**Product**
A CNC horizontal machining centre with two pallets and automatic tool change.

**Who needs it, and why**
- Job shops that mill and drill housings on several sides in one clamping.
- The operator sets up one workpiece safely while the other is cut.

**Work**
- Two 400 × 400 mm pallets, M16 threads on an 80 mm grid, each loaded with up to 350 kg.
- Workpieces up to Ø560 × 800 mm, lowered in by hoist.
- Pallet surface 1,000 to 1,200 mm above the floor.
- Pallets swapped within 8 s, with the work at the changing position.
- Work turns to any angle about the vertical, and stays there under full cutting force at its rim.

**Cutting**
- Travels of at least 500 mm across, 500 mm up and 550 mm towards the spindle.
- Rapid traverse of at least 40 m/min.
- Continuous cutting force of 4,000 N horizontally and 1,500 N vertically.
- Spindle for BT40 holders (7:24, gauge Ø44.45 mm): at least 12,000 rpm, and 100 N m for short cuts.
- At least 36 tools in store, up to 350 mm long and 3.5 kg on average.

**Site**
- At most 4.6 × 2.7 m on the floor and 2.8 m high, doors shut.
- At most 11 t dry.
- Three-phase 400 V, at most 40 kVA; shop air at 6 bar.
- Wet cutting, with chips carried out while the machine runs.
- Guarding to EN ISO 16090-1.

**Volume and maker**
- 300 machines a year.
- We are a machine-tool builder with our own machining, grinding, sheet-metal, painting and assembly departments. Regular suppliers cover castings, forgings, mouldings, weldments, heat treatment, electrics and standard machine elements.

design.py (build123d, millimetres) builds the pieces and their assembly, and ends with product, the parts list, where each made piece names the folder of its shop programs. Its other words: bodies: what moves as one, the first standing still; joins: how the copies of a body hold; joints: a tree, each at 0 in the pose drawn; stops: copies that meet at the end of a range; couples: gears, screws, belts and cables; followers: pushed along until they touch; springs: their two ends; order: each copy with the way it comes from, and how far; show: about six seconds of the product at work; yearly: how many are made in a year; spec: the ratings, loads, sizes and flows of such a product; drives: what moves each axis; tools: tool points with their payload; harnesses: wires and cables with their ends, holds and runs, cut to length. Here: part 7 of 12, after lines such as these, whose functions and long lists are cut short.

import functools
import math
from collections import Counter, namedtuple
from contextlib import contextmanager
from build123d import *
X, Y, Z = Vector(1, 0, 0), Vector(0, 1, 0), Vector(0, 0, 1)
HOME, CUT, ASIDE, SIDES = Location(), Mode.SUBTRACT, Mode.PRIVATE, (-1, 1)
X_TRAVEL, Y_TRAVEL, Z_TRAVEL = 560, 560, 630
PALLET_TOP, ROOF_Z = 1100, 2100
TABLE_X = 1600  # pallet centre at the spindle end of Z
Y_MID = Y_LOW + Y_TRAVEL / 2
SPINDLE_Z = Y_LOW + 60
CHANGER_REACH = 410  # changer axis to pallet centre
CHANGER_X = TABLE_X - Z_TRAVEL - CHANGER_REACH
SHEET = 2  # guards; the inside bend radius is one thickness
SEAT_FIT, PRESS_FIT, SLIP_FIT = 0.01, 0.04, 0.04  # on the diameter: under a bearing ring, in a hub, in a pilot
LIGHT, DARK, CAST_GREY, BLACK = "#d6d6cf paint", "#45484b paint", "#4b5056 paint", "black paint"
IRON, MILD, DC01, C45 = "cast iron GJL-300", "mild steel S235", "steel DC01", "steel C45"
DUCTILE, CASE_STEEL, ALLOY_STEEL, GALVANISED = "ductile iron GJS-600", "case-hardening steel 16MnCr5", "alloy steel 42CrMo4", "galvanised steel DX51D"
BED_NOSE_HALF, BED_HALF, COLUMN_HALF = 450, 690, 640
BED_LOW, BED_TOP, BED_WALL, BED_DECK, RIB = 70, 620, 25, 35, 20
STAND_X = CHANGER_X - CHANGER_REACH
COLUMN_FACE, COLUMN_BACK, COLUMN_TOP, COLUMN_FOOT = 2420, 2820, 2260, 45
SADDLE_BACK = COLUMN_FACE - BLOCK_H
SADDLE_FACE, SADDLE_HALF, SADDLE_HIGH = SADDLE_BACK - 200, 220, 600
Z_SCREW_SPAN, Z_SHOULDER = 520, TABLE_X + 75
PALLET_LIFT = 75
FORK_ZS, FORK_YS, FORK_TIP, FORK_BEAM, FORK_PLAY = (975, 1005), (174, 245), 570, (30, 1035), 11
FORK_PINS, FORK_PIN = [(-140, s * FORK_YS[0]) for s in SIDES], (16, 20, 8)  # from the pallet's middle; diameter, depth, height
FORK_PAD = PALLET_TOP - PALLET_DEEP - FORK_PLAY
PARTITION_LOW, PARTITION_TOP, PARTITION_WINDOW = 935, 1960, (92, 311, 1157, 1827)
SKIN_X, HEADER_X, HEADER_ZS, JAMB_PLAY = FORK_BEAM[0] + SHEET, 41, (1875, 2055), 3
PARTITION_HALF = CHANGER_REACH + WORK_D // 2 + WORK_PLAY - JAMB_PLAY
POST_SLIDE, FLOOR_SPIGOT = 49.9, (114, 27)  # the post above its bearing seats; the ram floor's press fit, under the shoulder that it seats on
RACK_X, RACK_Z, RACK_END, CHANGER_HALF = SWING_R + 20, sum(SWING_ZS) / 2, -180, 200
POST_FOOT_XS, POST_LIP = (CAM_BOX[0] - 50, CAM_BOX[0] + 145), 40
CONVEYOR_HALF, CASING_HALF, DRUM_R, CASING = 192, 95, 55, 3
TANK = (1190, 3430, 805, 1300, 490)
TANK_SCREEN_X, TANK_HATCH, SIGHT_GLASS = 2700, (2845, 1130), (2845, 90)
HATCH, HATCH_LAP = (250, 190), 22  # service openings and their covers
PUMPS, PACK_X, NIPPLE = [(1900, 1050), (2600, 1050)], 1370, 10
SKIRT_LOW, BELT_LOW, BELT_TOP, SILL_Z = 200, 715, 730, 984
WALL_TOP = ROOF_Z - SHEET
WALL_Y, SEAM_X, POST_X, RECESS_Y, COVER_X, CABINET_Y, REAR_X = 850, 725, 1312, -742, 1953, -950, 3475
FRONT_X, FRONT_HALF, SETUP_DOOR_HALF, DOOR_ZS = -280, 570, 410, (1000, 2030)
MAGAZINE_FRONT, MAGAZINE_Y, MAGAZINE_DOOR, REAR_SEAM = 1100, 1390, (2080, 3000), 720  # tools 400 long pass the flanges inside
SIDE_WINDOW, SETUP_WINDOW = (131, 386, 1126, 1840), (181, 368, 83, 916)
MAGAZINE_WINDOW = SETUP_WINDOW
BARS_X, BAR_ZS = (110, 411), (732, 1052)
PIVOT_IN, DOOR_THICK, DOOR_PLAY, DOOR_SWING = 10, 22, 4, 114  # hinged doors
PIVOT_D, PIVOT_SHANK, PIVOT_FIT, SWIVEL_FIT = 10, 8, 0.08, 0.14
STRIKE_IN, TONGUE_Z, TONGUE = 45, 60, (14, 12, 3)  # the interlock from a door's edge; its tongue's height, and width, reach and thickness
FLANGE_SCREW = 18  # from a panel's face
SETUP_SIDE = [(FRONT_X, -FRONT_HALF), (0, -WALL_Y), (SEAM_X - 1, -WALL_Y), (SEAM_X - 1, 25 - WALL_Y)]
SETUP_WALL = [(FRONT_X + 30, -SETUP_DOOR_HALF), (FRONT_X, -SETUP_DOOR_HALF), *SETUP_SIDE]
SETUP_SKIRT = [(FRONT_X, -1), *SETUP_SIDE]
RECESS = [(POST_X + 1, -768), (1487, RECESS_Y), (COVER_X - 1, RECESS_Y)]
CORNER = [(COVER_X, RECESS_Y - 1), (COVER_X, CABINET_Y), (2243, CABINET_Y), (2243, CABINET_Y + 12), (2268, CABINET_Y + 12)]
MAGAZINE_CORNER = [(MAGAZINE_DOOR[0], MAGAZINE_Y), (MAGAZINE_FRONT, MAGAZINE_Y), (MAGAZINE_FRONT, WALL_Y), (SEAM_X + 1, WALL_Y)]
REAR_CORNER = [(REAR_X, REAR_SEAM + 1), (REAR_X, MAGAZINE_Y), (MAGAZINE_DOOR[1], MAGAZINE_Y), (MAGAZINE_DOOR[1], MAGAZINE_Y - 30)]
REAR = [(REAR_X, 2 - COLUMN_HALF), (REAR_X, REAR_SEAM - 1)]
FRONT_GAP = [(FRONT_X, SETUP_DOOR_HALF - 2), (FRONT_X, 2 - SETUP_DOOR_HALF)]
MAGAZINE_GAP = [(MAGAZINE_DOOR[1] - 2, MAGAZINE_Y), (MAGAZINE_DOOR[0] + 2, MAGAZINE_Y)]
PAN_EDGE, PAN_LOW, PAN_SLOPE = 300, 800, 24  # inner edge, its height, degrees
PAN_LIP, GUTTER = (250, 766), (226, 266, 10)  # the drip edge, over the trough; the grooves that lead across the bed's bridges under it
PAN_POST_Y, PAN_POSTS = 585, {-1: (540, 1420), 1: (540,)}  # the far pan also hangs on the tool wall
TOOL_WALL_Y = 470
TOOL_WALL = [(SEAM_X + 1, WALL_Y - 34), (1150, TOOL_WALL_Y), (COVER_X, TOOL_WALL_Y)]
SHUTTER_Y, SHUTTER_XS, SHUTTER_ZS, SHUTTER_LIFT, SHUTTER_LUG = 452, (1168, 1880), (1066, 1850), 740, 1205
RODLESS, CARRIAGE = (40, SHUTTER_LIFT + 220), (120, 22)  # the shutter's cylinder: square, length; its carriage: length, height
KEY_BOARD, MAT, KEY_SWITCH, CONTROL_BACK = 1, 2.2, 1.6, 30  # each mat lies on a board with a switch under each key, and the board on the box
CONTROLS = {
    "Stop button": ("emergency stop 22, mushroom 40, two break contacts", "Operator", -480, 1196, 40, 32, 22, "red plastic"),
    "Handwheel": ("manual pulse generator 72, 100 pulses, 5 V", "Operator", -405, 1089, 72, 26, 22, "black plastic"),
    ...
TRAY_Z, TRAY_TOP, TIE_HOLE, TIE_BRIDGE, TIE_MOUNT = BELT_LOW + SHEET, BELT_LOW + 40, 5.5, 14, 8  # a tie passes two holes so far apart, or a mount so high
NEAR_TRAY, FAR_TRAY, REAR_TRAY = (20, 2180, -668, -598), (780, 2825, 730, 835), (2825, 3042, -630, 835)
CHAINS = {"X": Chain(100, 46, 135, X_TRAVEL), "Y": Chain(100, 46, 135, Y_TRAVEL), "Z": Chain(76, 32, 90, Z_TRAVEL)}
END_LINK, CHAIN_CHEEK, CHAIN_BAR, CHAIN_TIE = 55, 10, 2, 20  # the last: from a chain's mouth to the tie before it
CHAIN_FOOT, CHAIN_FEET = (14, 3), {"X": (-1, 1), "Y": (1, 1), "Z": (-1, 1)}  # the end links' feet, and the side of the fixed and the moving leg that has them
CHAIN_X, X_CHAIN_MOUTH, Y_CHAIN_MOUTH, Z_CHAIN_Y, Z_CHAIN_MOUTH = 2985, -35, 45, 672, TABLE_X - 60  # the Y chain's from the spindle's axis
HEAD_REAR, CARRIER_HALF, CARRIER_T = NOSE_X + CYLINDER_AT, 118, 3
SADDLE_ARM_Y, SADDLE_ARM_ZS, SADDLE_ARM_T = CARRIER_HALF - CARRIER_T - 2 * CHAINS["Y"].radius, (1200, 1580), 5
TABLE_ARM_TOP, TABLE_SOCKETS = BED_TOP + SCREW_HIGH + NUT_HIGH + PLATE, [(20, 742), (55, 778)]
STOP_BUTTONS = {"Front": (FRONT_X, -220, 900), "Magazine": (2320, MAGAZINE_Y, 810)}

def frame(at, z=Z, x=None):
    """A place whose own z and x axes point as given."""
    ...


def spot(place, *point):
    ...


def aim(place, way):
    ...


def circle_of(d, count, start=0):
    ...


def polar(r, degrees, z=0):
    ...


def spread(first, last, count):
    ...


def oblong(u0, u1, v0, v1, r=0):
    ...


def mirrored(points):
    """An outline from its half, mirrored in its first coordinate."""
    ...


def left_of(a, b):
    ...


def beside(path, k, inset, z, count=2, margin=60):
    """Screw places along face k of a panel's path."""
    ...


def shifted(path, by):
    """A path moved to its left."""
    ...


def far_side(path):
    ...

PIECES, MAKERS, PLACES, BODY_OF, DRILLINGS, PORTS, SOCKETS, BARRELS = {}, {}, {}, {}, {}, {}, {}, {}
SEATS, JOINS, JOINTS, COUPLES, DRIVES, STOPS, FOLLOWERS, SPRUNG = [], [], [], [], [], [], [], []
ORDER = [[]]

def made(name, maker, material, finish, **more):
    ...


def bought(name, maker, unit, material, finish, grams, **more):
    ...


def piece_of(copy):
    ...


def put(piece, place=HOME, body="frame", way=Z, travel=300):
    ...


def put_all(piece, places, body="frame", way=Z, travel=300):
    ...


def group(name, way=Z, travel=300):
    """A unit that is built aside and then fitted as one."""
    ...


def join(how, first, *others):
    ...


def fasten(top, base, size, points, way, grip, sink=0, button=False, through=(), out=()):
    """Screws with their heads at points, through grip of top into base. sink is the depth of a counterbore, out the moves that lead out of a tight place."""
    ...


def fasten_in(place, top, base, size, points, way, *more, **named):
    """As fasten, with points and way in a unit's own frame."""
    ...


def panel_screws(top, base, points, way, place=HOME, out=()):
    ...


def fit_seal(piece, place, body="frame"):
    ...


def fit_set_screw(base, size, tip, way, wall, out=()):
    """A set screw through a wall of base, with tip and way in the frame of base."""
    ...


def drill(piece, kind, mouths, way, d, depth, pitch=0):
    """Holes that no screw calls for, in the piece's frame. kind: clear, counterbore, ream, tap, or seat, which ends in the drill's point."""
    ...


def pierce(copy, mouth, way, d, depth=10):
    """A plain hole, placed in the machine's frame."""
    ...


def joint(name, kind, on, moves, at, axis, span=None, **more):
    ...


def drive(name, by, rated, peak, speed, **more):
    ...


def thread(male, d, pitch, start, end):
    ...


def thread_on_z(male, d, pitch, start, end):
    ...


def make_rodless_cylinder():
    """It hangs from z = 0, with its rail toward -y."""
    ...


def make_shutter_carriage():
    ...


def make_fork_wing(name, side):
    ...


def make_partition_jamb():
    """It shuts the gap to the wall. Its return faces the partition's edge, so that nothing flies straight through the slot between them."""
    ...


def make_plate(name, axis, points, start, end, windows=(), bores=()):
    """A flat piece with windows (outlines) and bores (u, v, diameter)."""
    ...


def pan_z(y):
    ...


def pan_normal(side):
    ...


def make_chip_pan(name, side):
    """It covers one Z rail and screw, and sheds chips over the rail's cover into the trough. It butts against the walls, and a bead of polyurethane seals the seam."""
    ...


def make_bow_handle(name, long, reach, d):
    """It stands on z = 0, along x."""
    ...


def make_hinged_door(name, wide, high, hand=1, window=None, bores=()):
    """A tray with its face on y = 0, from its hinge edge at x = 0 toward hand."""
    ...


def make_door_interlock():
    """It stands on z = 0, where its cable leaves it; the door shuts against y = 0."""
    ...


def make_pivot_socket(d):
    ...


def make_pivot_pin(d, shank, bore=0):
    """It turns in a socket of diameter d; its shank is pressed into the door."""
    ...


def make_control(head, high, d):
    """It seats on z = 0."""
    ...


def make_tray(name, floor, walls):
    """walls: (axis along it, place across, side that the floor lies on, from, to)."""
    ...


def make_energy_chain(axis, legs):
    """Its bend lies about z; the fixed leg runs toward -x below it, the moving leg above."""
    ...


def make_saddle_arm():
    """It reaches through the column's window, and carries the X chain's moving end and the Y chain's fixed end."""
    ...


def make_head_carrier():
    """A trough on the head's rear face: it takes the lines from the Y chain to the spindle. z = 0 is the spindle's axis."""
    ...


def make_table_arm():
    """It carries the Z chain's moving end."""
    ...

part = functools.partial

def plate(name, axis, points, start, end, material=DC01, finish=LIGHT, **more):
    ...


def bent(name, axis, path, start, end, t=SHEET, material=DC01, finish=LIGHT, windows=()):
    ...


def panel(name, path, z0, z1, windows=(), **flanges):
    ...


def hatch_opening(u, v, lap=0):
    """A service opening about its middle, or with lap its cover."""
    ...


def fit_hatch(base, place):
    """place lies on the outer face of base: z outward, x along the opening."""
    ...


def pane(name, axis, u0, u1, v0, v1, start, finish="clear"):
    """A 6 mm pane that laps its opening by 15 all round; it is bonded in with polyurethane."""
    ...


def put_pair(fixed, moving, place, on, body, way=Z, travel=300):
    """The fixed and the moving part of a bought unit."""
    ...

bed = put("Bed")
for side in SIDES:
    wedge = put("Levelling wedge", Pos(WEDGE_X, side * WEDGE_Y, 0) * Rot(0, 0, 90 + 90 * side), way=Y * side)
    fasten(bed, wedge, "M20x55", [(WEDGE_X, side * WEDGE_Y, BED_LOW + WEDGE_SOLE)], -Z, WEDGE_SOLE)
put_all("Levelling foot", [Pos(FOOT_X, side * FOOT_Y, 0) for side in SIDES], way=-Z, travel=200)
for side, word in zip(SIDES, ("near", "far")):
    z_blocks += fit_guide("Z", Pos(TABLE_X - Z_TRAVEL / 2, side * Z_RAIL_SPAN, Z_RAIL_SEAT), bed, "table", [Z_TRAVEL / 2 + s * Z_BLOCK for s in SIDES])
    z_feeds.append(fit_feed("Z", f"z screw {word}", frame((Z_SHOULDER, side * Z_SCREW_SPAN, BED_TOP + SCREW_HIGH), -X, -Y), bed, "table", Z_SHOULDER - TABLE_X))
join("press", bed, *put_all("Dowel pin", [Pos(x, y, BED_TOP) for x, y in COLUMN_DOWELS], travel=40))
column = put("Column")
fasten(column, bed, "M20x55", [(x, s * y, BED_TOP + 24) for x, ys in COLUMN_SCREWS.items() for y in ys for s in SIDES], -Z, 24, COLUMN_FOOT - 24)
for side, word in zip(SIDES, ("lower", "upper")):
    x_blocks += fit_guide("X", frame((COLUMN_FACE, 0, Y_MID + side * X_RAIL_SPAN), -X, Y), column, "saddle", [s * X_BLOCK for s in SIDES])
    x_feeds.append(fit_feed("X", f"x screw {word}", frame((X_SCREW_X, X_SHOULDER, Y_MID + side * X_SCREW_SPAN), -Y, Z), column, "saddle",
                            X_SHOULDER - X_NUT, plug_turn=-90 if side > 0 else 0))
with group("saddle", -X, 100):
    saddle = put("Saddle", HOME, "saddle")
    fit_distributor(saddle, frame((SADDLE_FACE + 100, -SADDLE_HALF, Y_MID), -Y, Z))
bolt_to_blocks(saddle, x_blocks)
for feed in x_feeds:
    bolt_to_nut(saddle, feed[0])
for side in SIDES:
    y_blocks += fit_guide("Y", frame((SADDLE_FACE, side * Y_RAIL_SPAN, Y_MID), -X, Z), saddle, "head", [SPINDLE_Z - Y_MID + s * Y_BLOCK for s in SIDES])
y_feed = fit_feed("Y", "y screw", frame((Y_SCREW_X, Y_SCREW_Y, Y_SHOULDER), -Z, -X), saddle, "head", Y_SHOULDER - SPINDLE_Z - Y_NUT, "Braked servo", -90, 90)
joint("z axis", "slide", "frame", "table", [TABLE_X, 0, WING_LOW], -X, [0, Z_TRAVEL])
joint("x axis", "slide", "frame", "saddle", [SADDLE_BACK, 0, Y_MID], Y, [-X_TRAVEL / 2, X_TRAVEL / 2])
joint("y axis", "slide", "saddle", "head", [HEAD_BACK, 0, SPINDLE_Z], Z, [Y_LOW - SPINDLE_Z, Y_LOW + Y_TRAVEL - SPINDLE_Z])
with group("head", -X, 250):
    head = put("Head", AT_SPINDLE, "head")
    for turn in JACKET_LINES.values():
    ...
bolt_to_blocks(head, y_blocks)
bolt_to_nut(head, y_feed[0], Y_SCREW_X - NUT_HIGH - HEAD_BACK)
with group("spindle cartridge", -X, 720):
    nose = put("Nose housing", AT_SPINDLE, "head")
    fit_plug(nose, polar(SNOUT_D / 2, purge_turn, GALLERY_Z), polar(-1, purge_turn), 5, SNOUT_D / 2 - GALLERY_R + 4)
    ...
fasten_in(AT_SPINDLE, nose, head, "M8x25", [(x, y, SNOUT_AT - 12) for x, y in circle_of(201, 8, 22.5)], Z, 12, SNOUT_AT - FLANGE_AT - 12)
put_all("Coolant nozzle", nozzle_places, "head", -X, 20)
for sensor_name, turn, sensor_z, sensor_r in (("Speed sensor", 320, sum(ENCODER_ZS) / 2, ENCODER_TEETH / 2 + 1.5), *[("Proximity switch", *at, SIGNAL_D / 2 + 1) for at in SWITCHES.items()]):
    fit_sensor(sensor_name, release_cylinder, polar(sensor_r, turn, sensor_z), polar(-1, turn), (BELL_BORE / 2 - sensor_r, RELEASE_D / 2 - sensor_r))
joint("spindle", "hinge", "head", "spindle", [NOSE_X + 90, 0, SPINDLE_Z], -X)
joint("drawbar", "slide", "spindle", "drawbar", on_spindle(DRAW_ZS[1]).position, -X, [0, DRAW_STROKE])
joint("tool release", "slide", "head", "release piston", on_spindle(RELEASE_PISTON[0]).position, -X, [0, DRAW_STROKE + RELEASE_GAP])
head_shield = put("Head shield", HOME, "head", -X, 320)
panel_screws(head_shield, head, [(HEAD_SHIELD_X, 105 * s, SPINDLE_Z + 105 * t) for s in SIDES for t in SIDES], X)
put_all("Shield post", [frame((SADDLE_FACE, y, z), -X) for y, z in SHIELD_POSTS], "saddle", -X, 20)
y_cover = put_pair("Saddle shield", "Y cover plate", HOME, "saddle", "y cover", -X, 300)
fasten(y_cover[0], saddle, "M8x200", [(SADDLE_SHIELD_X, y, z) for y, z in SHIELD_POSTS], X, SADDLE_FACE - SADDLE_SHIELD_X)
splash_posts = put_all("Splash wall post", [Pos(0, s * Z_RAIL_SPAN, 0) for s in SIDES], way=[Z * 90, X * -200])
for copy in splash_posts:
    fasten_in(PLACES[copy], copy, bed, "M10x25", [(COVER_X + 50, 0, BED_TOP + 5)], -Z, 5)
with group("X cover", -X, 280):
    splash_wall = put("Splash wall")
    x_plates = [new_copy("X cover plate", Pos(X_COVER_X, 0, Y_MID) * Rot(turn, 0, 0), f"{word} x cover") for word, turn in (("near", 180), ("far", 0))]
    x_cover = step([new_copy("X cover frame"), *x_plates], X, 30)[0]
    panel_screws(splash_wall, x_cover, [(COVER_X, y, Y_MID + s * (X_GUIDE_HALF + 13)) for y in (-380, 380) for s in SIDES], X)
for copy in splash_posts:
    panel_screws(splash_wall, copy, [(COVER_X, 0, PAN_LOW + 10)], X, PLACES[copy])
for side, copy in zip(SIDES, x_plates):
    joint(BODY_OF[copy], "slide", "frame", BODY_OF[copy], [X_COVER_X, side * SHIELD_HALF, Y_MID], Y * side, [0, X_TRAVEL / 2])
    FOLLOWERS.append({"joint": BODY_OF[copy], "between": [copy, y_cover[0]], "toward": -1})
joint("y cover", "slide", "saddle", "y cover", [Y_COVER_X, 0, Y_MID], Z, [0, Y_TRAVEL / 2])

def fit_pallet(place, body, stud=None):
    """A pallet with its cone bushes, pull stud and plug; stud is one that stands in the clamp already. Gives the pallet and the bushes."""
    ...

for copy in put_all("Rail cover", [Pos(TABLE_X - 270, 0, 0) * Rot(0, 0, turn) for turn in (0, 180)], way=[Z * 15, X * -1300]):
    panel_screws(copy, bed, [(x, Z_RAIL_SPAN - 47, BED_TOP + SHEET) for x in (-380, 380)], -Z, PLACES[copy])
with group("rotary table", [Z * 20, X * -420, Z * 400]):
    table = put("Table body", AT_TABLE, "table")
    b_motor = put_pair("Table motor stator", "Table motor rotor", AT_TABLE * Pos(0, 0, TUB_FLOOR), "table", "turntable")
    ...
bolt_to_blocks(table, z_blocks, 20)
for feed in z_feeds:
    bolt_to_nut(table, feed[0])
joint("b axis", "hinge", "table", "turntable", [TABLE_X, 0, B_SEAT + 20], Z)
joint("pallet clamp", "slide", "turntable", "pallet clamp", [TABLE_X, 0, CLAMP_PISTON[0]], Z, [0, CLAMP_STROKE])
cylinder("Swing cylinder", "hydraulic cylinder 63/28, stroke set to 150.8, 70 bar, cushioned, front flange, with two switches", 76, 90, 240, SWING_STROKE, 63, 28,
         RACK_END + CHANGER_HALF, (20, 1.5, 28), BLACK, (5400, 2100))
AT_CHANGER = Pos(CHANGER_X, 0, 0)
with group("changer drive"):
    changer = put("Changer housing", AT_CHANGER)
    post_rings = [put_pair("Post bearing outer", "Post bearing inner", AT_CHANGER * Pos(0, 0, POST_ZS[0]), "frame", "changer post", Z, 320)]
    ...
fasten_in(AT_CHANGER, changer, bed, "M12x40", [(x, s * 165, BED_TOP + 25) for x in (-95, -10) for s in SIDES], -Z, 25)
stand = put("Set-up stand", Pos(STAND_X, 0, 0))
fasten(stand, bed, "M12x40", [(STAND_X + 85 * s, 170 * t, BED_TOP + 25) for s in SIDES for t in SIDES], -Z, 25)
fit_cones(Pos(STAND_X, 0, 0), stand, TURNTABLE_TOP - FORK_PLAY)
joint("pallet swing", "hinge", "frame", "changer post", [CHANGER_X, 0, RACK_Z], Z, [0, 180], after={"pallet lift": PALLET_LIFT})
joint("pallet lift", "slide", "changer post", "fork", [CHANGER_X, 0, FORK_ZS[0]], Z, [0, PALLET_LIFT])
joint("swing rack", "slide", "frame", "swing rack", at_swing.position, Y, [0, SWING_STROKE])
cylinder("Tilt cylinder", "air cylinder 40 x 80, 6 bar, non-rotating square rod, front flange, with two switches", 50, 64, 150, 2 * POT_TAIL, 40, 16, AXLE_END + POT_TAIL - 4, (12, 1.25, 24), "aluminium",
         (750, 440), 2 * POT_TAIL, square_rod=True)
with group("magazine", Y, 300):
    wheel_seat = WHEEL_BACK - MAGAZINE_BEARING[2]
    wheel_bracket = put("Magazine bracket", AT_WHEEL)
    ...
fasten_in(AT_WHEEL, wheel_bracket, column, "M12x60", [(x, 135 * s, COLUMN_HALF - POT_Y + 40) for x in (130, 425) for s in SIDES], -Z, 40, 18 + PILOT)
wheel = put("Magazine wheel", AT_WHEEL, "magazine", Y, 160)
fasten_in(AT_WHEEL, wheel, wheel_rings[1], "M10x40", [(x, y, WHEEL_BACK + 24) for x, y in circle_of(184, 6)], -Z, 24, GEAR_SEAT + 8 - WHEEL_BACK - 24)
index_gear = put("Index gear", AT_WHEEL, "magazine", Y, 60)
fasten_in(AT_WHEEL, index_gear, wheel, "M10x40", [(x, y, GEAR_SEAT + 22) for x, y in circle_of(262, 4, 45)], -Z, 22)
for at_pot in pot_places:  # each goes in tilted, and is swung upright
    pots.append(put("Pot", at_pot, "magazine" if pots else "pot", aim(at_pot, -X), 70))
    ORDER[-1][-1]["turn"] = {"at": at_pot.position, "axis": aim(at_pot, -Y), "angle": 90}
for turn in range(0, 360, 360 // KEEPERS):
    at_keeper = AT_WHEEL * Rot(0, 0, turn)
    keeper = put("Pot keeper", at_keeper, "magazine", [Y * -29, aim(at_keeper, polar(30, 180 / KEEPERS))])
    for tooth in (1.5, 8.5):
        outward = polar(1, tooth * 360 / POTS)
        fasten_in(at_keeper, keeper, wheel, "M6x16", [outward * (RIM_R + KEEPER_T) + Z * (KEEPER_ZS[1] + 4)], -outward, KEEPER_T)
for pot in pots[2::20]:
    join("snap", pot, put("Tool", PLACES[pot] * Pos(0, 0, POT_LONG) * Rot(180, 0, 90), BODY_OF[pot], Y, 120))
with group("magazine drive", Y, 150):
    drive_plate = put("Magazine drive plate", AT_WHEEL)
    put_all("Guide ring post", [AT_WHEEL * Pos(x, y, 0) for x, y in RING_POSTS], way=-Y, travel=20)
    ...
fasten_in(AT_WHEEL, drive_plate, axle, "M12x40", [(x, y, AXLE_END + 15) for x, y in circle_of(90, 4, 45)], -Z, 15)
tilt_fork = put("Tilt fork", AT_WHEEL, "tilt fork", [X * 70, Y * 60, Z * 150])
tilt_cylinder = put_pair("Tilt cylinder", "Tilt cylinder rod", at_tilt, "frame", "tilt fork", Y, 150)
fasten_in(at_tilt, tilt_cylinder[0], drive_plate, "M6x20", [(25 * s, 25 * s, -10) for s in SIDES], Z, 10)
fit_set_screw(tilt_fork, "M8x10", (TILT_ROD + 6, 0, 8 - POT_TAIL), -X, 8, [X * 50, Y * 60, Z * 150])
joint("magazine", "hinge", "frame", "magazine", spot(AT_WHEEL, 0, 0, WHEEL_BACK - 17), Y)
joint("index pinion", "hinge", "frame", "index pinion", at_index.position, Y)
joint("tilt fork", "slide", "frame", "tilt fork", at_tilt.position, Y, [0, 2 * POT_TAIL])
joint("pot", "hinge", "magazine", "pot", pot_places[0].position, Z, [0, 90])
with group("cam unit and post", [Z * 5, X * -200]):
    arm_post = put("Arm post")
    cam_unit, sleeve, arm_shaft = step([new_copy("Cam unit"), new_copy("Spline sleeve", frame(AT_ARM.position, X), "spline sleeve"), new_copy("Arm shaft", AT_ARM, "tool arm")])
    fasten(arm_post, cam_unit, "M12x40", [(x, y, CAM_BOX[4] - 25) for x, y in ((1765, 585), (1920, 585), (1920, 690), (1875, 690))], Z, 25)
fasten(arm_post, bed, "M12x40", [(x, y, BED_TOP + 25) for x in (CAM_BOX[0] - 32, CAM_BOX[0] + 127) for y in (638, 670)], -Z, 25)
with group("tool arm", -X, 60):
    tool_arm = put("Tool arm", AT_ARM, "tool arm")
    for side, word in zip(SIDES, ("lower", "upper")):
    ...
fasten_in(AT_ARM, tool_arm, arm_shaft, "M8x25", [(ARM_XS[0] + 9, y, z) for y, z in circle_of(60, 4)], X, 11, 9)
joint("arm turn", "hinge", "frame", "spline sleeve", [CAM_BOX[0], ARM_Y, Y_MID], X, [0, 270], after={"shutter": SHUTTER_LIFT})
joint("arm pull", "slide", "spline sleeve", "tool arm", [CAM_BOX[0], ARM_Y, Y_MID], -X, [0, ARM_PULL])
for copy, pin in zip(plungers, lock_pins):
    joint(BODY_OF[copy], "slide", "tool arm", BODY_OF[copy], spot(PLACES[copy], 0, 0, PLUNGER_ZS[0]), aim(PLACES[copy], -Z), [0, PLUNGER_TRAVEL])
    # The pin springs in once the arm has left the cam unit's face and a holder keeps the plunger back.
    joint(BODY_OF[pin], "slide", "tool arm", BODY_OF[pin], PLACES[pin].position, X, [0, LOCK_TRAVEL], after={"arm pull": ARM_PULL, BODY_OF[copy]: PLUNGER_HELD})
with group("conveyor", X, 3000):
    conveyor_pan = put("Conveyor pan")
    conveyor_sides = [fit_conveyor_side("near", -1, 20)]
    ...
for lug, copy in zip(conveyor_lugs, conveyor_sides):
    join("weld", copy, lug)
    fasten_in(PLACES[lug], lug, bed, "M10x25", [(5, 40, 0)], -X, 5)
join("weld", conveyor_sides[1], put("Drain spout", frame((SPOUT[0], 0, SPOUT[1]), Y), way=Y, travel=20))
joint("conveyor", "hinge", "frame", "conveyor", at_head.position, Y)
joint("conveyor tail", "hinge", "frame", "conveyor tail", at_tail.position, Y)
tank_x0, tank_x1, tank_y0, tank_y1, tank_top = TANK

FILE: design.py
with group("tank", Y, 600):
    tank = put("Coolant tank")
    tank_screen = put("Tank screen", way=X, travel=760)
    tank_wall = put("Tank wall", way=Y, travel=20)
    put("Level gauge", frame((SIGHT_GLASS[0], tank_y1, SIGHT_GLASS[1]), Y, -X), way=Y, travel=20)
    tank_ends = [put("Tank end", Pos(x + s * CASING / 2, 0, 0), way=X * s, travel=20) for x, s in zip(TANK, SIDES)]
    join("weld", tank, tank_wall, tank_screen, *tank_ends)
    join("weld", tank_wall, *tank_ends)
    fit_seal("Spout seal", HOME)
    tank_lid = put("Tank lid", travel=20)
    for copy, lip_y in ((tank, tank_y0 + 18), (tank_wall, tank_y1 - 18)):
        fasten(tank_lid, copy, "M6x16", [(x, lip_y, tank_top + 6) for x in (1700, 2900)], -Z, 6)
    fit_hatch(tank_lid, frame((*TANK_HATCH, tank_top + 6), Z, Y))
    for pump_name, pump_at in zip(("Flood pump", "Spindle pump"), PUMPS):
        pump = put(pump_name, Pos(*pump_at, tank_top + 6), travel=420)
        fasten_in(PLACES[pump], pump, tank_lid, "M6x16", [(x, y, 10) for x, y in circle_of(160, 2)], -Z, 10)
    for unit_name, unit_x, unit_half in (("Hydraulic power pack", PACK_X, 150), ("Spindle chiller", 3190, 192)):
        unit_copy = put(unit_name, Pos(unit_x, 1050, tank_top + 6))
        fasten_in(PLACES[unit_copy], unit_copy, tank_lid, "M6x16", [(unit_half * s, 0, 5) for s in SIDES], -Z, 5)

# ======== Belt rails, cable trays and chip pans

BELT_IN, BELT_WIDE, BELT_SCREW = 6, 70, 52  # from the panels' faces; the belt's edge is the groove round the machine


def fit_belt(name, side, path):
    return put(plate(name, "z", shifted(path, BELT_IN) + shifted(path, BELT_WIDE)[::-1], BELT_LOW, BELT_TOP, MILD), way=[Z * 3, Y * 400 * side])


def fit_outrigger(name, x, y0, y1):
    """A Z section from the bed's top out to a belt rail. Gives the copy and the place of the belt's screw"""
    long = abs(y1 - y0) - BELT_SCREW
    place = Pos(x, y0, 0) * Rot(0, 0, 180 * (y1 < 0))
    copy = put(bent(name, "y", [(-45, BED_TOP), (0, BED_TOP), (0, BELT_LOW - 5), (45, BELT_LOW - 5)], 0, long + 18, 5, MILD, CAST_GREY), place, travel=20)
    fasten_in(place, copy, bed, "M10x25", [(-28, y, BED_TOP + 5) for y in (18, 72)], -Z, 5)
    return copy, spot(place, 25, long, BELT_LOW - 5)


def bolt_belt(belt, carriers):
    for copy, point in carriers:
        fasten(copy, belt, "M10x25", [point], Z, 5)


def fit_panel(name, path, z0, z1, belt, faces, way=Z, reach=0, margin=60, out=(), jamb=None, **more):
    """A wall that stands on a belt rail, or a skirt that hangs from it. faces: {face of the path: screws}; these come from reach further in."""
    piece, standing = panel(name, path, z0, z1, **more), z0 >= BELT_TOP
    if jamb:
        with group(name.lower(), way):
            copy = put(piece)
            join("weld", copy, put("Partition jamb", jamb, way=aim(jamb, -Y), travel=40))
    else:
        copy = put(piece, way=way, travel=60)
    z = z0 + SHEET if standing else z1 - SHEET
    for k, count in faces.items():
        panel_screws(copy, belt, beside(path, k, FLANGE_SCREW, z, count, margin), -Z if standing else Z, out=out or [left_of(*path[k:k + 2]) * reach] * bool(reach))
    return copy


def fit_wall(name, path, belt, faces, top_z=WALL_TOP, **more):
    return fit_panel(name, path, BELT_TOP, top_z, belt, faces, **more)


def fit_skirt(name, path, belt, faces, **more):
    return fit_panel(name, path, SKIRT_LOW, BELT_LOW, belt, faces, -Z, 10, 90, bottom=20, **more)


RIGGER_Y = BED_HALF - 95
riggers = {s: [fit_outrigger("Front outrigger", 60, s * (BED_NOSE_HALF - 95), s * WALL_Y), *[fit_outrigger("Side outrigger", x, s * RIGGER_Y, s * WALL_Y) for x in (640, 1000)]]
           for s in SIDES}
riggers[-1] += [fit_outrigger("Short outrigger", 1600, -RIGGER_Y, RECESS_Y), fit_outrigger("Cover outrigger", 2170, 95 - COLUMN_HALF, CABINET_Y)]
riggers[1].append(fit_outrigger("Long outrigger", 1600, RIGGER_Y, MAGAZINE_Y))
riggers[1].append(fit_outrigger("Magazine outrigger", 2200, COLUMN_HALF - 95, MAGAZINE_Y))
foot_top = BED_TOP + COLUMN_FOOT
bent("Rear outrigger", "x", [(-45, foot_top), (0, foot_top), (0, BELT_LOW - 5), (45, BELT_LOW - 5)], COLUMN_BACK + 3, REAR_X - 34, 5, MILD, CAST_GREY)
for rigger_y in (-487, 543):
    rigger = put("Rear outrigger", Pos(0, rigger_y, 0), travel=20)
    fasten(rigger, column, "M10x25", [(COLUMN_BACK + x, rigger_y - 28, foot_top + 5) for x in (20, 52)], -Z, 5)
    riggers[1].append((rigger, (REAR_X - BELT_SCREW, rigger_y + 25, BELT_LOW - 5)))


def fit_chain(axis, mouth, toward, over, shift, body, way):
    """mouth: the middle of its fixed end. It runs toward its bend, and turns over to its moving end, which stands shift further toward the bend."""
    wide, high, radius, travel = CHAINS[axis]
    legs = [END_LINK + travel / 4 - s * shift / 2 for s in SIDES]
    long = round(sum(legs) + math.pi * radius, -1)
    bought(f"{axis} energy chain", part(make_energy_chain, axis, legs), f"energy chain for {axis}, {wide} x {high}, radius {radius}, {long:g} long, end links with feet",
           "PA6-GF30", "black plastic", round(long * high / 36))
    copy = put(f"{axis} energy chain", frame(Vector(mouth) + toward * legs[0] + over * radius, toward.cross(over), toward), body, way, 160)
    next(entry for entry in JOINTS if entry["name"] == f"{axis.lower()} axis")["flexes"] = copy
    return copy, legs


def bolt_chain(carrier, chain, moving):
    """Two screws through an end link's feet into its carrier."""
    copy, legs = chain
    wide, high, radius, _ = CHAINS[copy[0]]
    side, (long, thick) = CHAIN_FEET[copy[0]][moving], CHAIN_FOOT
    feet = [(-legs[moving] - long / 2, SIDES[moving] * radius + side * (high / 2 - thick), s * (wide - CHAIN_CHEEK) / 2) for s in SIDES]
    BODY_OF.update(dict.fromkeys(fasten_in(PLACES[copy], copy, carrier, "M5x10", feet, Y * side, thick, button=True), BODY_OF[carrier]))


def tray(name, floor, walls):
    made(name, part(make_tray, name, floor, walls), GALVANISED, "zinc steel")
    return name


def bolt_tray(copy, seats):
    for (carrier, _), x, y in seats:
        panel_screws(copy, carrier, [(x, y, TRAY_Z)], -Z)


under_pan = [(y, pan_z(y) - SHEET / pan_normal(1).Z) for y in (PAN_POST_Y, PAN_POST_Y + 38)]
bent("Pan post", "x", [*under_pan[::-1], (PAN_POST_Y, BED_TOP), (PAN_POST_Y + 70, BED_TOP)], -50, 50, 5, MILD, CAST_GREY)
pan_posts = {side: put_all("Pan post", [Pos(x, 0, 0) * Rot(0, 0, 90 - 90 * side) for x in PAN_POSTS[side]], travel=20) for side in SIDES}
for copy in (*pan_posts[-1], *pan_posts[1]):
    fasten_in(PLACES[copy], copy, bed, "M10x25", [(28 * s, PAN_POST_Y + 50, BED_TOP + 5) for s in SIDES], -Z, 5)
near_tray = put(tray("Near cable tray", oblong(*NEAR_TRAY), [("x", y, -s, *NEAR_TRAY[:2]) for y, s in zip(NEAR_TRAY[2:], SIDES)]), way=[Z * 3, X * -2300])
bolt_tray(near_tray, [(riggers[-1][k], riggers[-1][k][1].X, NEAR_TRAY[3] - 14) for k in (0, 2, 4)])
tray_x0, tray_x1, tray_y0, tray_y1 = FAR_TRAY
glide_y, glide_end = Z_CHAIN_Y - CHAINS["Z"].wide / 2 - 7, POST_FOOT_XS[0] - 10
with group("far cable tray", [Z * 7, X * -2300]):
    far_tray = put(tray("Far cable tray", [(tray_x0, glide_y), (glide_end, glide_y), (glide_end, tray_y0), (tray_x1, tray_y0), (tray_x1, tray_y1), (1200, tray_y1), (1200, 775, 5), (tray_x0, 775)],
                        [("x", glide_y, 1, tray_x0, glide_end), ("x", tray_y1, -1, 1560, tray_x1)]))
    z_chain = fit_chain("Z", (Z_CHAIN_MOUTH - Z_TRAVEL / 2, Z_CHAIN_Y, TRAY_Z + CHAINS["Z"].high / 2), -X, Z, -Z_TRAVEL / 2, "frame", Z)
    bolt_chain(far_tray, z_chain, False)
bolt_tray(far_tray, [(riggers[1][k], riggers[1][k][1].X, y) for k, y in ((2, 725), (3, 700), (4, 776))])
made("Table arm", make_table_arm, MILD, CAST_GREY)
table_arm = put("Table arm", HOME, "table", [Z * 20, X * -200])
fasten(table_arm, table, "M8x25", [(TABLE_X + 22 * s, Z_SCREW_SPAN, TABLE_ARM_TOP + 4) for s in SIDES], -Z, 4)
bolt_chain(table_arm, z_chain, True)
with group("rear cable tray", [Z * 7, Y * -1500]):
    rear_tray = put(tray("Rear cable tray", oblong(*REAR_TRAY), [("y", REAR_TRAY[0], 1, REAR_TRAY[2], COLUMN_HALF), ("y", REAR_TRAY[1], -1, *REAR_TRAY[2:])]))
    x_chain = fit_chain("X", (CHAIN_X, X_CHAIN_MOUTH, TRAY_Z + CHAINS["X"].high / 2), Y, Z, 0, "frame", Z)
    bolt_chain(rear_tray, x_chain, False)
bolt_tray(rear_tray, [(carrier, 2936, carrier[1][1]) for carrier in riggers[1][-2:]])
made("Saddle arm", make_saddle_arm, MILD, CAST_GREY)
made("Head carrier", make_head_carrier, DC01, CAST_GREY)
saddle_arm = put("Saddle arm", HOME, "saddle", [X * 10, Z * 150, X * 500])
fasten(saddle_arm, saddle, "M10x25", [(SADDLE_BACK + SADDLE_ARM_T, 17 - SADDLE_HALF, z) for z in spread(SADDLE_ARM_ZS[0] + 25, SADDLE_ARM_ZS[1] - 40, 2)], -X, SADDLE_ARM_T)
bolt_chain(saddle_arm, x_chain, True)
head_carrier = put("Head carrier", Pos(0, 0, SPINDLE_Z), "head", [X * 235, Z * 100, X * 600])
fasten(head_carrier, head, "M6x16", [(HEAD_REAR + CARRIER_T, 101 * s, SPINDLE_Z + 40 * t) for s in SIDES for t in SIDES], -X, CARRIER_T)
y_chain = fit_chain("Y", (CHAIN_X, SADDLE_ARM_Y - CHAINS["Y"].high / 2, Y_MID + Y_CHAIN_MOUTH), Z, Y, SPINDLE_Z - Y_MID, "saddle", X)
bolt_chain(saddle_arm, y_chain, False)
bolt_chain(head_carrier, y_chain, True)

pans = {}
for side, word in zip(SIDES, ("Near", "Far")):
    made(f"{word} chip pan", part(make_chip_pan, f"{word} chip pan", side), DC01, LIGHT)
    pans[side] = put(f"{word} chip pan", way=[Z * 30, X * -40])
    for copy, x in zip(pan_posts[side], PAN_POSTS[side]):
        panel_screws(pans[side], copy, [(x + 28 * s, side * (PAN_POST_Y + 24), pan_z(PAN_POST_Y + 24)) for s in SIDES], -pan_normal(side))
# Two plates stand on the pans and close the chamber under the partition, which lifts clear of them before it swings
sill_top, sill_end = PARTITION_LOW - JAMB_PLAY, PARTITION_LOW + PALLET_LIFT - 5
plate("Bulkhead", "x", [(97, RACK_Z + 48), (PAN_LIP[0] - 1, RACK_Z + 48), (PAN_LIP[0] - 1, PAN_LIP[1]), *[(y, pan_z(y)) for y in (PAN_EDGE, PARTITION_HALF)], (PARTITION_HALF, sill_end),
                        (PARTITION_HALF - 9, sill_end), (PARTITION_HALF - 164, sill_top), (FORK_YS[1], sill_top), (FORK_YS[1], FORK_ZS[0] - JAMB_PLAY), (97, FORK_ZS[0] - JAMB_PLAY)], -1.5, 1.5)
for side, pan in pans.items():
    join("weld", pan, put("Bulkhead", Pos(CHANGER_X + SKIN_X - 1.5, 0, 0) * Rot(0, 0, 90 - 90 * side), travel=50))

near_belt = fit_belt("Near belt rail", -1, [(FRONT_X, -1), *SETUP_SIDE[:2], (POST_X, -WALL_Y), (POST_X, RECESS[0][1]), RECESS[1], (COVER_X, RECESS_Y), CORNER[1], (2238, CABINET_Y)])
far_belt = fit_belt("Far belt rail", 1, [REAR[0], REAR_CORNER[1], *MAGAZINE_CORNER[1:3], *far_side(SETUP_SIDE[:2]), (FRONT_X, 1)])
bolt_belt(near_belt, riggers[-1])
bolt_belt(far_belt, riggers[1])

# ======== Fork, partition and outer pallet

made("Header hub", part(make_plate, "Header hub", "z", oblong(SHEET - HEADER_X, HEADER_X - SHEET, -150, 150, 5), HEADER_ZS[1] - 19, HEADER_ZS[1] - 2 * SHEET,
                        bores=[(0, 0, POST_SLIDE + SLIP_FIT)]), MILD, "zinc steel")
join("press", post, put("Feather key", AT_CHANGER, "changer post", Y, 20))
fork = put("Fork", AT_CHANGER, "fork", travel=1200)
fasten_in(AT_CHANGER, fork, ram, "M8x60", [(x, y, FORK_ZS[0] + 44) for x, y in circle_of(80, 6)], -Z, 44, FORK_BEAM[1] - FORK_ZS[0] - 44)
pin_seats = [(s * (CHANGER_REACH + x), y, FORK_PAD) for s in SIDES for x, y in FORK_PINS]
drill("Fork", "ream", pin_seats, -Z, FORK_PIN[0], FORK_PAD - FORK_ZS[0])
join("press", fork, *put_all("Locating pin", [AT_CHANGER * Pos(at) for at in pin_seats], "fork", travel=30))
win_y0, win_y1, win_z0, win_z1 = PARTITION_WINDOW
pane("Partition pane", "x", -win_y1, -win_y0, win_z0, win_z1, FORK_BEAM[0] - 6)
plate("Partition window frame", "x", oblong(win_y0 - 40, win_y1 + 45, win_z0 - 40, win_z1 + 38, 4), SKIN_X, SKIN_X + 6, windows=[oblong(*PARTITION_WINDOW, 6)])
plate("Partition strip", "x", oblong(-30, 36, FORK_BEAM[1] + 8, PARTITION_TOP), SKIN_X, SKIN_X + SHEET)
skins = []

for turn in (0, 180):
    at_half = AT_CHANGER * Rot(0, 0, turn)
    outward = aim(at_half, X)
    with group(f"partition half {turn}", outward, 100):
        skin = put("Partition skin", at_half, "fork")
        join("weld", skin, put("Partition window frame", at_half, "fork", outward, 20))
        join("glue", skin, put("Partition pane", at_half, "fork", -outward, 50))
        panel_screws(put("Partition strip", at_half, "fork", outward, 20), skin, [(SKIN_X + SHEET, 12, z) for z in (1120, 1510)], -X, at_half)
        join("weld", skin, put("Partition strip", at_half * Pos(0, PARTITION_HALF - 68, 0), "fork", outward, 20))
    fasten_in(at_half, skin, fork, "M8x25", [(SKIN_X, 225 * s, FORK_BEAM[1] - 13) for s in SIDES], -X, SHEET, out=[outward * 30])
    skins.append(skin)
    for side, word in zip(SIDES, ("Left", "Right")):
        made(f"{word} fork wing", part(make_fork_wing, f"{word} fork wing", side), DC01, LIGHT)
        wing = put(f"{word} fork wing", at_half, "fork", outward, 60)
        panel_screws(wing, fork, [(x, side * (FORK_YS[1] - 14), FORK_ZS[1] + SHEET) for x in (130, FORK_TIP - 80)], -Z, at_half)
join("weld", *skins)  # along both edges, into a closed box
hub, hub_screw_z = put("Header hub", AT_CHANGER, "changer post", travel=100), HEADER_ZS[1] - 12
fit_set_screw(hub, "M8x10", (POST_SLIDE / 2, 0, hub_screw_z), -X, 15)
headers = []
for turn in (0, 180):
    headers.append(put("Header", AT_CHANGER * Rot(0, 0, turn), "changer post"))
    panel_screws(headers[-1], hub, [(HEADER_X, 135 * s, hub_screw_z) for s in SIDES], -X, PLACES[headers[-1]], [polar(30, turn)])
join("weld", *headers)
AT_OUTER = Pos(STAND_X, 0, PALLET_TOP - FORK_PLAY) * Rot(0, 0, 180)
outer_pallet, _ = fit_pallet(AT_OUTER, "fork")
join("rests", fork, outer_pallet)

# ======== Tool wall and shutter

shutter_x0, shutter_x1 = SHUTTER_XS
wall_slant = (Vector(*TOOL_WALL[0]) - TOOL_WALL[1]).normalized()
under_pan_line = [((y - TOOL_WALL_Y) / wall_slant.Y, pan_z(y) - 5) for y in (TOOL_WALL_Y + 15, WALL_Y)]  # the Z chain passes under the wall
panel("Tool wall", TOOL_WALL, pan_z(TOOL_WALL_Y) // 1 - 15, WALL_TOP, [("y", oblong(1180, 1830, Y_MID - 330, Y_MID + 330, 10), TOOL_WALL_Y),
      ("y", oblong(SHUTTER_LUG - 22, SHUTTER_LUG + 22, Y_MID + 300, ROOF_Z), TOOL_WALL_Y),
      ("z", oblong(SHUTTER_LUG - 22, SHUTTER_LUG + 22, TOOL_WALL_Y, TOOL_WALL_Y + 40), WALL_TOP),
      ("z", oblong(SEAM_X, SEAM_X + 80, WALL_Y - 32, WALL_Y), WALL_TOP),
      (Plane(TOOL_WALL[1], x_dir=wall_slant, z_dir=wall_slant.cross(Z)), [*under_pan_line, *[(u, PAN_LOW) for u, _ in under_pan_line[::-1]]])], bottom=0)
plate("Shutter", "y", oblong(*SHUTTER_XS, *SHUTTER_ZS), SHUTTER_Y, SHUTTER_Y + SHEET, "stainless steel 304", "stainless steel")
plate("Shutter wiper", "y", oblong(shutter_x0 + 11, shutter_x1 - 11, SHUTTER_ZS[0] + 25, SHUTTER_ZS[0] + 85), SHUTTER_Y + SHEET, TOOL_WALL_Y - 1, "acetal (POM)", "black plastic")
guide_section = [(-12, -8), (9.5, -8), (9.5, -0.25), (-0.3, -0.25), (-0.3, SHEET + 0.25), (9.5, SHEET + 0.25), (9.5, TOOL_WALL_Y - SHUTTER_Y), (-12, TOOL_WALL_Y - SHUTTER_Y)]
guide_half, lug_z, ram_xy = (WALL_TOP - SHUTTER_ZS[0]) / 2 - 3, SHUTTER_ZS[0] + 90 + CARRIAGE[0] / 2, (1140, TOOL_WALL_Y + 80)
plate("Shutter guide", "z", guide_section, -guide_half, guide_half, "acetal (POM)", "grey plastic")
# The cylinder's ball-guided carriage takes the shutter's overhang of 39 N m, so that it hangs free in its guides.
carriage_y, shelf_x = ram_xy[1] - RODLESS[0] / 2 - CARRIAGE[1], ram_xy[0] - RODLESS[0] / 2
cylinder_top = lug_z + (SHUTTER_LIFT + RODLESS[1]) / 2
bent("Shutter lug", "z", [(ram_xy[0] - 15, carriage_y - 4), (SHUTTER_LUG - 18, carriage_y - 4), (SHUTTER_LUG - 18, SHUTTER_Y + SHEET), (SHUTTER_LUG + 18, SHUTTER_Y + SHEET)],
     lug_z - CARRIAGE[0] / 2, lug_z + CARRIAGE[0] / 2, 4, "stainless steel 304", "stainless steel")
shelf_root = TOOL_WALL_Y + (shelf_x - 6 - TOOL_WALL[1][0]) * wall_slant.Y / wall_slant.X - SHEET / wall_slant.X
plate("Shutter cylinder shelf", "x", oblong(shelf_root, ram_xy[1] + RODLESS[0] / 2, cylinder_top - RODLESS[1], cylinder_top), shelf_x - 6, shelf_x, MILD)
RODLESS_UNIT = "rodless air cylinder 32 x 740 with ball guide, 6 bar, 90 N m, with holding brake and two switches"
BARRELS["Shutter cylinder"] = RODLESS
bought("Shutter cylinder", make_rodless_cylinder, RODLESS_UNIT, "aluminium and steel", "aluminium", 3600)
bought("Shutter carriage", make_shutter_carriage, RODLESS_UNIT, "steel", "steel", 700)
hood_y = SHUTTER_Y - 14
bent("Shutter hood", "z", [(shutter_x0 - 17, TOOL_WALL_Y), (shutter_x0 - 17, hood_y), (shutter_x1 + 17, hood_y), (shutter_x1 + 17, TOOL_WALL_Y)], SHUTTER_ZS[1] - 12, WALL_TOP - 40)
apron_xs, apron_top, apron_low = spread(1425, shutter_x1 - 10, 4), SHUTTER_ZS[0] - 4, 904
bent("Shutter apron", "x", [(TOOL_WALL_Y, apron_low), (TOOL_WALL_Y, apron_low + 24), (hood_y + 6, apron_low + 36), (hood_y + 6, apron_top - 54), (TOOL_WALL_Y, apron_top - 26), (TOOL_WALL_Y, apron_top)],
     apron_xs[0] - 10, shutter_x1)
flashing_y = TOOL_WALL_Y - 20
bent("Pan flashing", "x", [*[(y, pan_z(y)) for y in (flashing_y - 12, TOOL_WALL_Y)], (TOOL_WALL_Y, pan_z(TOOL_WALL_Y) // 1 + 25)], TOOL_WALL[1][0] + 10, COVER_X - 5)
with group("tool wall", Z, 60):
    tool_wall = put("Tool wall")
    shelf = put("Shutter cylinder shelf", way=Y, travel=30)
    flashing = put("Pan flashing", way=-Y, travel=30)
    join("weld", tool_wall, shelf, flashing, put("Shutter hood", way=-Y, travel=50))
    for x, turn in zip(SHUTTER_XS, (0, 180)):
        guide = put("Shutter guide", Pos(x, SHUTTER_Y, SHUTTER_ZS[0] + guide_half) * Rot(0, turn, 0), travel=1100)
        fasten_in(PLACES[guide], tool_wall, guide, "M4x10", [(0, TOOL_WALL_Y + SHEET - SHUTTER_Y, z) for z in (-330, 330)], -Y, SHEET, button=True)
    shutter = put("Shutter", HOME, "shutter", Z, 1100)
    at_shutter = Pos(*ram_xy, cylinder_top)
    with group("shutter cylinder", Y, 150):
        shutter_cylinder = put_pair("Shutter cylinder", "Shutter carriage", at_shutter, "frame", "shutter")
        shutter_lug = put("Shutter lug", HOME, "shutter", -Y, 20)
        fasten(shutter_lug, shutter_cylinder[1], "M6x16", [(ram_xy[0] + 15, carriage_y - 4, lug_z + 45 * s) for s in SIDES], Y, 4)
    fasten(shelf, shutter_cylinder[0], "M8x25", [(shelf_x - 6, ram_xy[1], z) for z in (cylinder_top - RODLESS[1] + 25, cylinder_top - 25)], X, 6)
    join("weld", shutter, shutter_lug)
    wiper = put("Shutter wiper", HOME, "shutter", [Z * -100, Y * -100])
    fasten(shutter, wiper, "M4x10", [(x, SHUTTER_Y, SHUTTER_ZS[0] + 70) for x in spread(shutter_x0 + 18, shutter_x1 - 18, 9)], Y, SHEET, button=True)
    apron_screws = [*[(x, apron_top - 11) for x in apron_xs], *[(x, apron_low + 10) for x in apron_xs[::3]]]
    panel_screws(put("Shutter apron", way=-Y, travel=30), tool_wall, [(x, TOOL_WALL_Y - SHEET, z) for x, z in apron_screws], Y)
panel_screws(flashing, pans[1], [Vector(x, flashing_y, pan_z(flashing_y)) + pan_normal(1) * SHEET for x in (1300, 1920)], -pan_normal(1))
joint("shutter", "slide", "frame", "shutter", [*ram_xy, lug_z], Z, [0, SHUTTER_LIFT])
drive("shutter", shutter_cylinder, 480, 480, 700, brake=True)

# ======== Walls, skirts and hinged doors

PIVOT = "press-in pivot hinge 10"
bought("Pivot socket", part(make_pivot_socket, PIVOT_D + PIVOT_FIT), PIVOT, "stainless steel 304", "steel", 5)
bought("Pivot pin", part(make_pivot_pin, PIVOT_D + PIVOT_FIT, PIVOT_SHANK + PIVOT_FIT), PIVOT, "stainless steel 304", "steel", 10)
bought("Door interlock", make_door_interlock, "guard-locking interlock switch, two break contacts, solenoid 24 V", "PA6-GF30", "red plastic", 190)
bought("Handle", part(make_bow_handle, "Handle", 260, 42, 24), "bow handle 260, tapped M5", "aluminium 6063-T6", BLACK, 330)
bent("Door tongue", "x", [(TONGUE[1], TONGUE_Z + TONGUE[2]), (SHEET - DOOR_THICK, TONGUE_Z + TONGUE[2]), (SHEET - DOOR_THICK, TONGUE_Z - 30)], -TONGUE[0] / 2, TONGUE[0] / 2, TONGUE[2],
     DC01, DARK, [("z", oblong(-3, 3, 2, 8, 1.5), TONGUE_Z)])  # the interlock's bolt drops into the eye


def fit_interlock(base, place):
    panel_screws(base, put("Door interlock", place, travel=20), [(11 * s, 15, -SHEET) for s in SIDES], Z, place)
    pierce(base, spot(place, 0, 15, 0), -Z, 9)


def fit_strikes(base, hinges, wide):
    """The interlocks that hinged doors shut against."""
    for place, hand in hinges:
        fit_interlock(base, place * Pos(hand * (wide - STRIKE_IN), DOOR_THICK, -DOOR_PLAY))


def fit_handle(door, place, out=()):
    """place lies on the door's face: z outward, x along the handle."""
    handle = put("Handle", place, BODY_OF[door], aim(place, Z), 20)
    panel_screws(door, handle, [(130 * s, 0, -SHEET) for s in SIDES], Z, place, out)


@contextmanager
def hung_door(piece, place, wide, high, hand, below, sockets, swing=DOOR_SWING, **more):
    """A door that is fitted out aside and hung on two pivots. Its upper socket is added to sockets, for the piece above."""
    body = piece.lower()
    foot = place * Pos(hand * PIVOT_IN, PIVOT_IN, -DOOR_PLAY)
    lower = put_pair("Pivot socket", "Pivot pin", foot, "frame", body, Z, 20)
    with group(body, Z, 20):
        door = put(piece, place, body)
        join("weld", door, put("Door tongue", place * Pos(hand * (wide - STRIKE_IN), DOOR_THICK, -DOOR_PLAY), body, aim(place, Y), 30))
        yield door
    ORDER[-1][-1]["turn"] = {"at": foot.position, "axis": Z * -hand, "angle": 10}
    upper = put_pair("Pivot socket", "Pivot pin", foot * Pos(0, 0, high + 2 * DOOR_PLAY) * Rot(180, 0, 0), "frame", body, Z, 20)
    for z, way in ((0, Z), (high, -Z)):
        drill(piece, "ream", [(hand * PIVOT_IN, PIVOT_IN, z)], way, PIVOT_SHANK, SHEET)
    fit_sockets(below, lower[:1])
    join("press", door, lower[1], upper[1])
    joint(body, "hinge", "frame", body, foot.position, Z * -hand, [0, swing], **more)
    sockets.append(upper[0])


def flange_hole(at, d, z):
    return "z", oblong(at.X - d / 2, at.X + d / 2, at.Y - d / 2, at.Y + d / 2, d / 2), z


def fit_sockets(base, sockets):
    for socket in sockets:
        drill(piece_of(base), "ream", [PLACES[socket].position], aim(PLACES[socket], -Z), PIVOT_D, SHEET)
    join("press", base, *sockets)


def fit_lock_nut(d, pitch, place, body="frame"):
    name = f"Lock nut M{d}"
    bought(name, part(make_plate, name, "z", circle_of(1.4 * d, 6), 0, 5, bores=[(0, 0, d)]), f"lock nut M{d} x {pitch}", "brass", "brass", 10, threads=[thread_on_z(False, d, pitch, 0, 5)])
    put(name, place, body, aim(place, Z), 45)


def fit_through_sheet(name, unit, head, high, d, pitch, grams, place, body="frame", finish="chrome"):
    """A threaded fitting with its lock nut behind the sheet."""
    bought(name, part(make_control, head, high, d), unit, "plastic and brass", finish, grams, threads=[thread(True, d, pitch, [0, 0, 0], [0, 0, -CONTROL_BACK])])
    put(name, place, body, aim(place, Z), 40)
    fit_lock_nut(d, pitch, place * frame(Z * -SHEET, -Z, X), body)


def fit_doorway(word, gap, belts, doors, wide, finish, window, drip_tray=None):
    """Apron, doors with their panes and handles, and lintel. doors: (piece, place, hand)."""
    low, top = DOOR_ZS
    high, hinges = top - low - 2 * DOOR_PLAY, [door[1:] for door in doors]
    with group(f"{word.lower()} apron", [Z * 3, left_of(*gap) * -100]):
        apron = put(panel(f"{word} apron", gap, BELT_TOP, low, top=55))
        unit, *_, head, head_high, d, colour = CONTROLS["Stop button"]
        pierce(apron, STOP_BUTTONS[word], left_of(*gap), d + 0.3)
        fit_through_sheet("Stop button", unit, head, head_high, d, 1, 55, frame(STOP_BUTTONS[word], -left_of(*gap)), finish=colour)
        fit_strikes(apron, hinges, wide)
        if drip_tray:
            join("weld", apron, put("Drip tray", drip_tray, way=X, travel=20))
    for belt, point in zip(belts, beside(gap, 0, FLANGE_SCREW, BELT_TOP + SHEET)):
        panel_screws(apron, belt, [point], -Z, out=[left_of(*gap) * 62])
    middle = sum(window[:2]) / 2
    pane("Front door pane", "y", window[0] - middle, window[1] - middle, *window[2:], SHEET)
    sockets = []
    for piece, place, hand in doors:
        made(piece, part(make_hinged_door, piece, wide, high, hand, window), DC01, finish)
        with hung_door(piece, place, wide, high, hand, apron, sockets) as door:
            join("glue", door, put("Front door pane", place * Pos(hand * middle, 0, 0), BODY_OF[door], aim(place, Y), 30))
            fit_handle(door, place * frame((hand * (wide - 15), 0, 265), -Y, Z))
    lintel = put(panel(f"{word} lintel", gap, top, WALL_TOP), travel=30)
    fit_sockets(lintel, sockets)
    return lintel


made("Partition jamb", make_partition_jamb, DC01, LIGHT)
setup_walls = []
for side, word, belt in zip(SIDES, ("Near", "Far"), (near_belt, far_belt)):
    flip, up_pan = far_side if side > 0 else list, Vector(0, side, 0.46)
    under_pan = oblong(FRONT_X - 1, FRONT_X + 31, BELT_TOP, math.ceil(pan_z(SETUP_DOOR_HALF + 5)))  # the doorway's return ends on the pan
    setup_walls.append(fit_wall(f"{word} set-up wall", flip(SETUP_WALL), belt, {2: 2, 2 - side: 2}, way=[up_pan * 30, X * -40, up_pan * 500], reach=62, margin=140,
                                jamb=AT_CHANGER * Rot(0, 0, 90 - 90 * side), windows=[("y", oblong(*SIDE_WINDOW, 3), side * WALL_Y), ("y", under_pan, side * (SETUP_DOOR_HALF - 0.5))]))
    fit_skirt(f"{word} set-up skirt", flip(SETUP_SKIRT), belt, {3: 1, 1: 2} if side > 0 else {0: 1, 2: 2})
    side_pane = put(pane("Side pane", "y", *SIDE_WINDOW, -3, "smoked clear"), Pos(0, side * (WALL_Y - SHEET - 3), 0), way=Y * -side, travel=10)
    join("glue", setup_walls[-1], side_pane)
plate("Rail bar", "y", oblong(-15, 15, *BAR_ZS, 4), -WALL_Y - 12, -WALL_Y, "acetal (POM)", "black plastic")
for bar_x in BARS_X:
    fasten(put("Rail bar", Pos(bar_x, 0, 0), way=-Y), setup_walls[0], "M5x10", [(bar_x, -WALL_Y - 6, z) for z in (BAR_ZS[0] + 22, BAR_ZS[1] - 32)], Y, 6, 6)
door_low = DOOR_ZS[0] + DOOR_PLAY
# Ahead of the bed a tray catches what the pans shed, and leads it back onto the conveyor
bent("Drip tray", "x", mirrored([(-PAN_EDGE, 25), (-PAN_EDGE, 0)]), 0, 250)
front_lintel = fit_doorway("Front", FRONT_GAP, (far_belt, near_belt), [(f"{word} set-up door", Pos(FRONT_X, hand * (SETUP_DOOR_HALF - 4), door_low) * Rot(0, 0, -90), hand)
                           for word, hand in (("Left", 1), ("Right", -1))], SETUP_DOOR_HALF - 6, DARK, SETUP_WINDOW, Pos(FRONT_X + SHEET, 0, PAN_LIP[1] - 8) * Rot(0, 6, 0))
magazine_wide = MAGAZINE_DOOR[1] - MAGAZINE_DOOR[0] - 8
magazine_lintel = fit_doorway("Magazine", MAGAZINE_GAP, (far_belt, far_belt), [("Magazine door", Pos(MAGAZINE_DOOR[1] - 4, MAGAZINE_Y, door_low) * Rot(0, 0, 180), 1)],
                              magazine_wide, LIGHT, MAGAZINE_WINDOW)
VENTS = [("y", oblong(x, x + 150, z, z + 8, 3), MAGAZINE_Y) for x in (3030, 3210) for z in range(800, 1120, 24)]  # for the chiller
tank_access, pack_access = (TANK_HATCH[0], TANK[4] + HATCH[1] / 2), (PACK_X, BELT_TOP + 130)
magazine_wall = fit_wall("Magazine wall", MAGAZINE_CORNER, far_belt, {0: 2, 2: 2}, windows=[("y", hatch_opening(*pack_access), MAGAZINE_Y)])
corner_wall = fit_wall("Rear corner wall", REAR_CORNER, far_belt, {0: 2, 1: 1}, windows=VENTS)
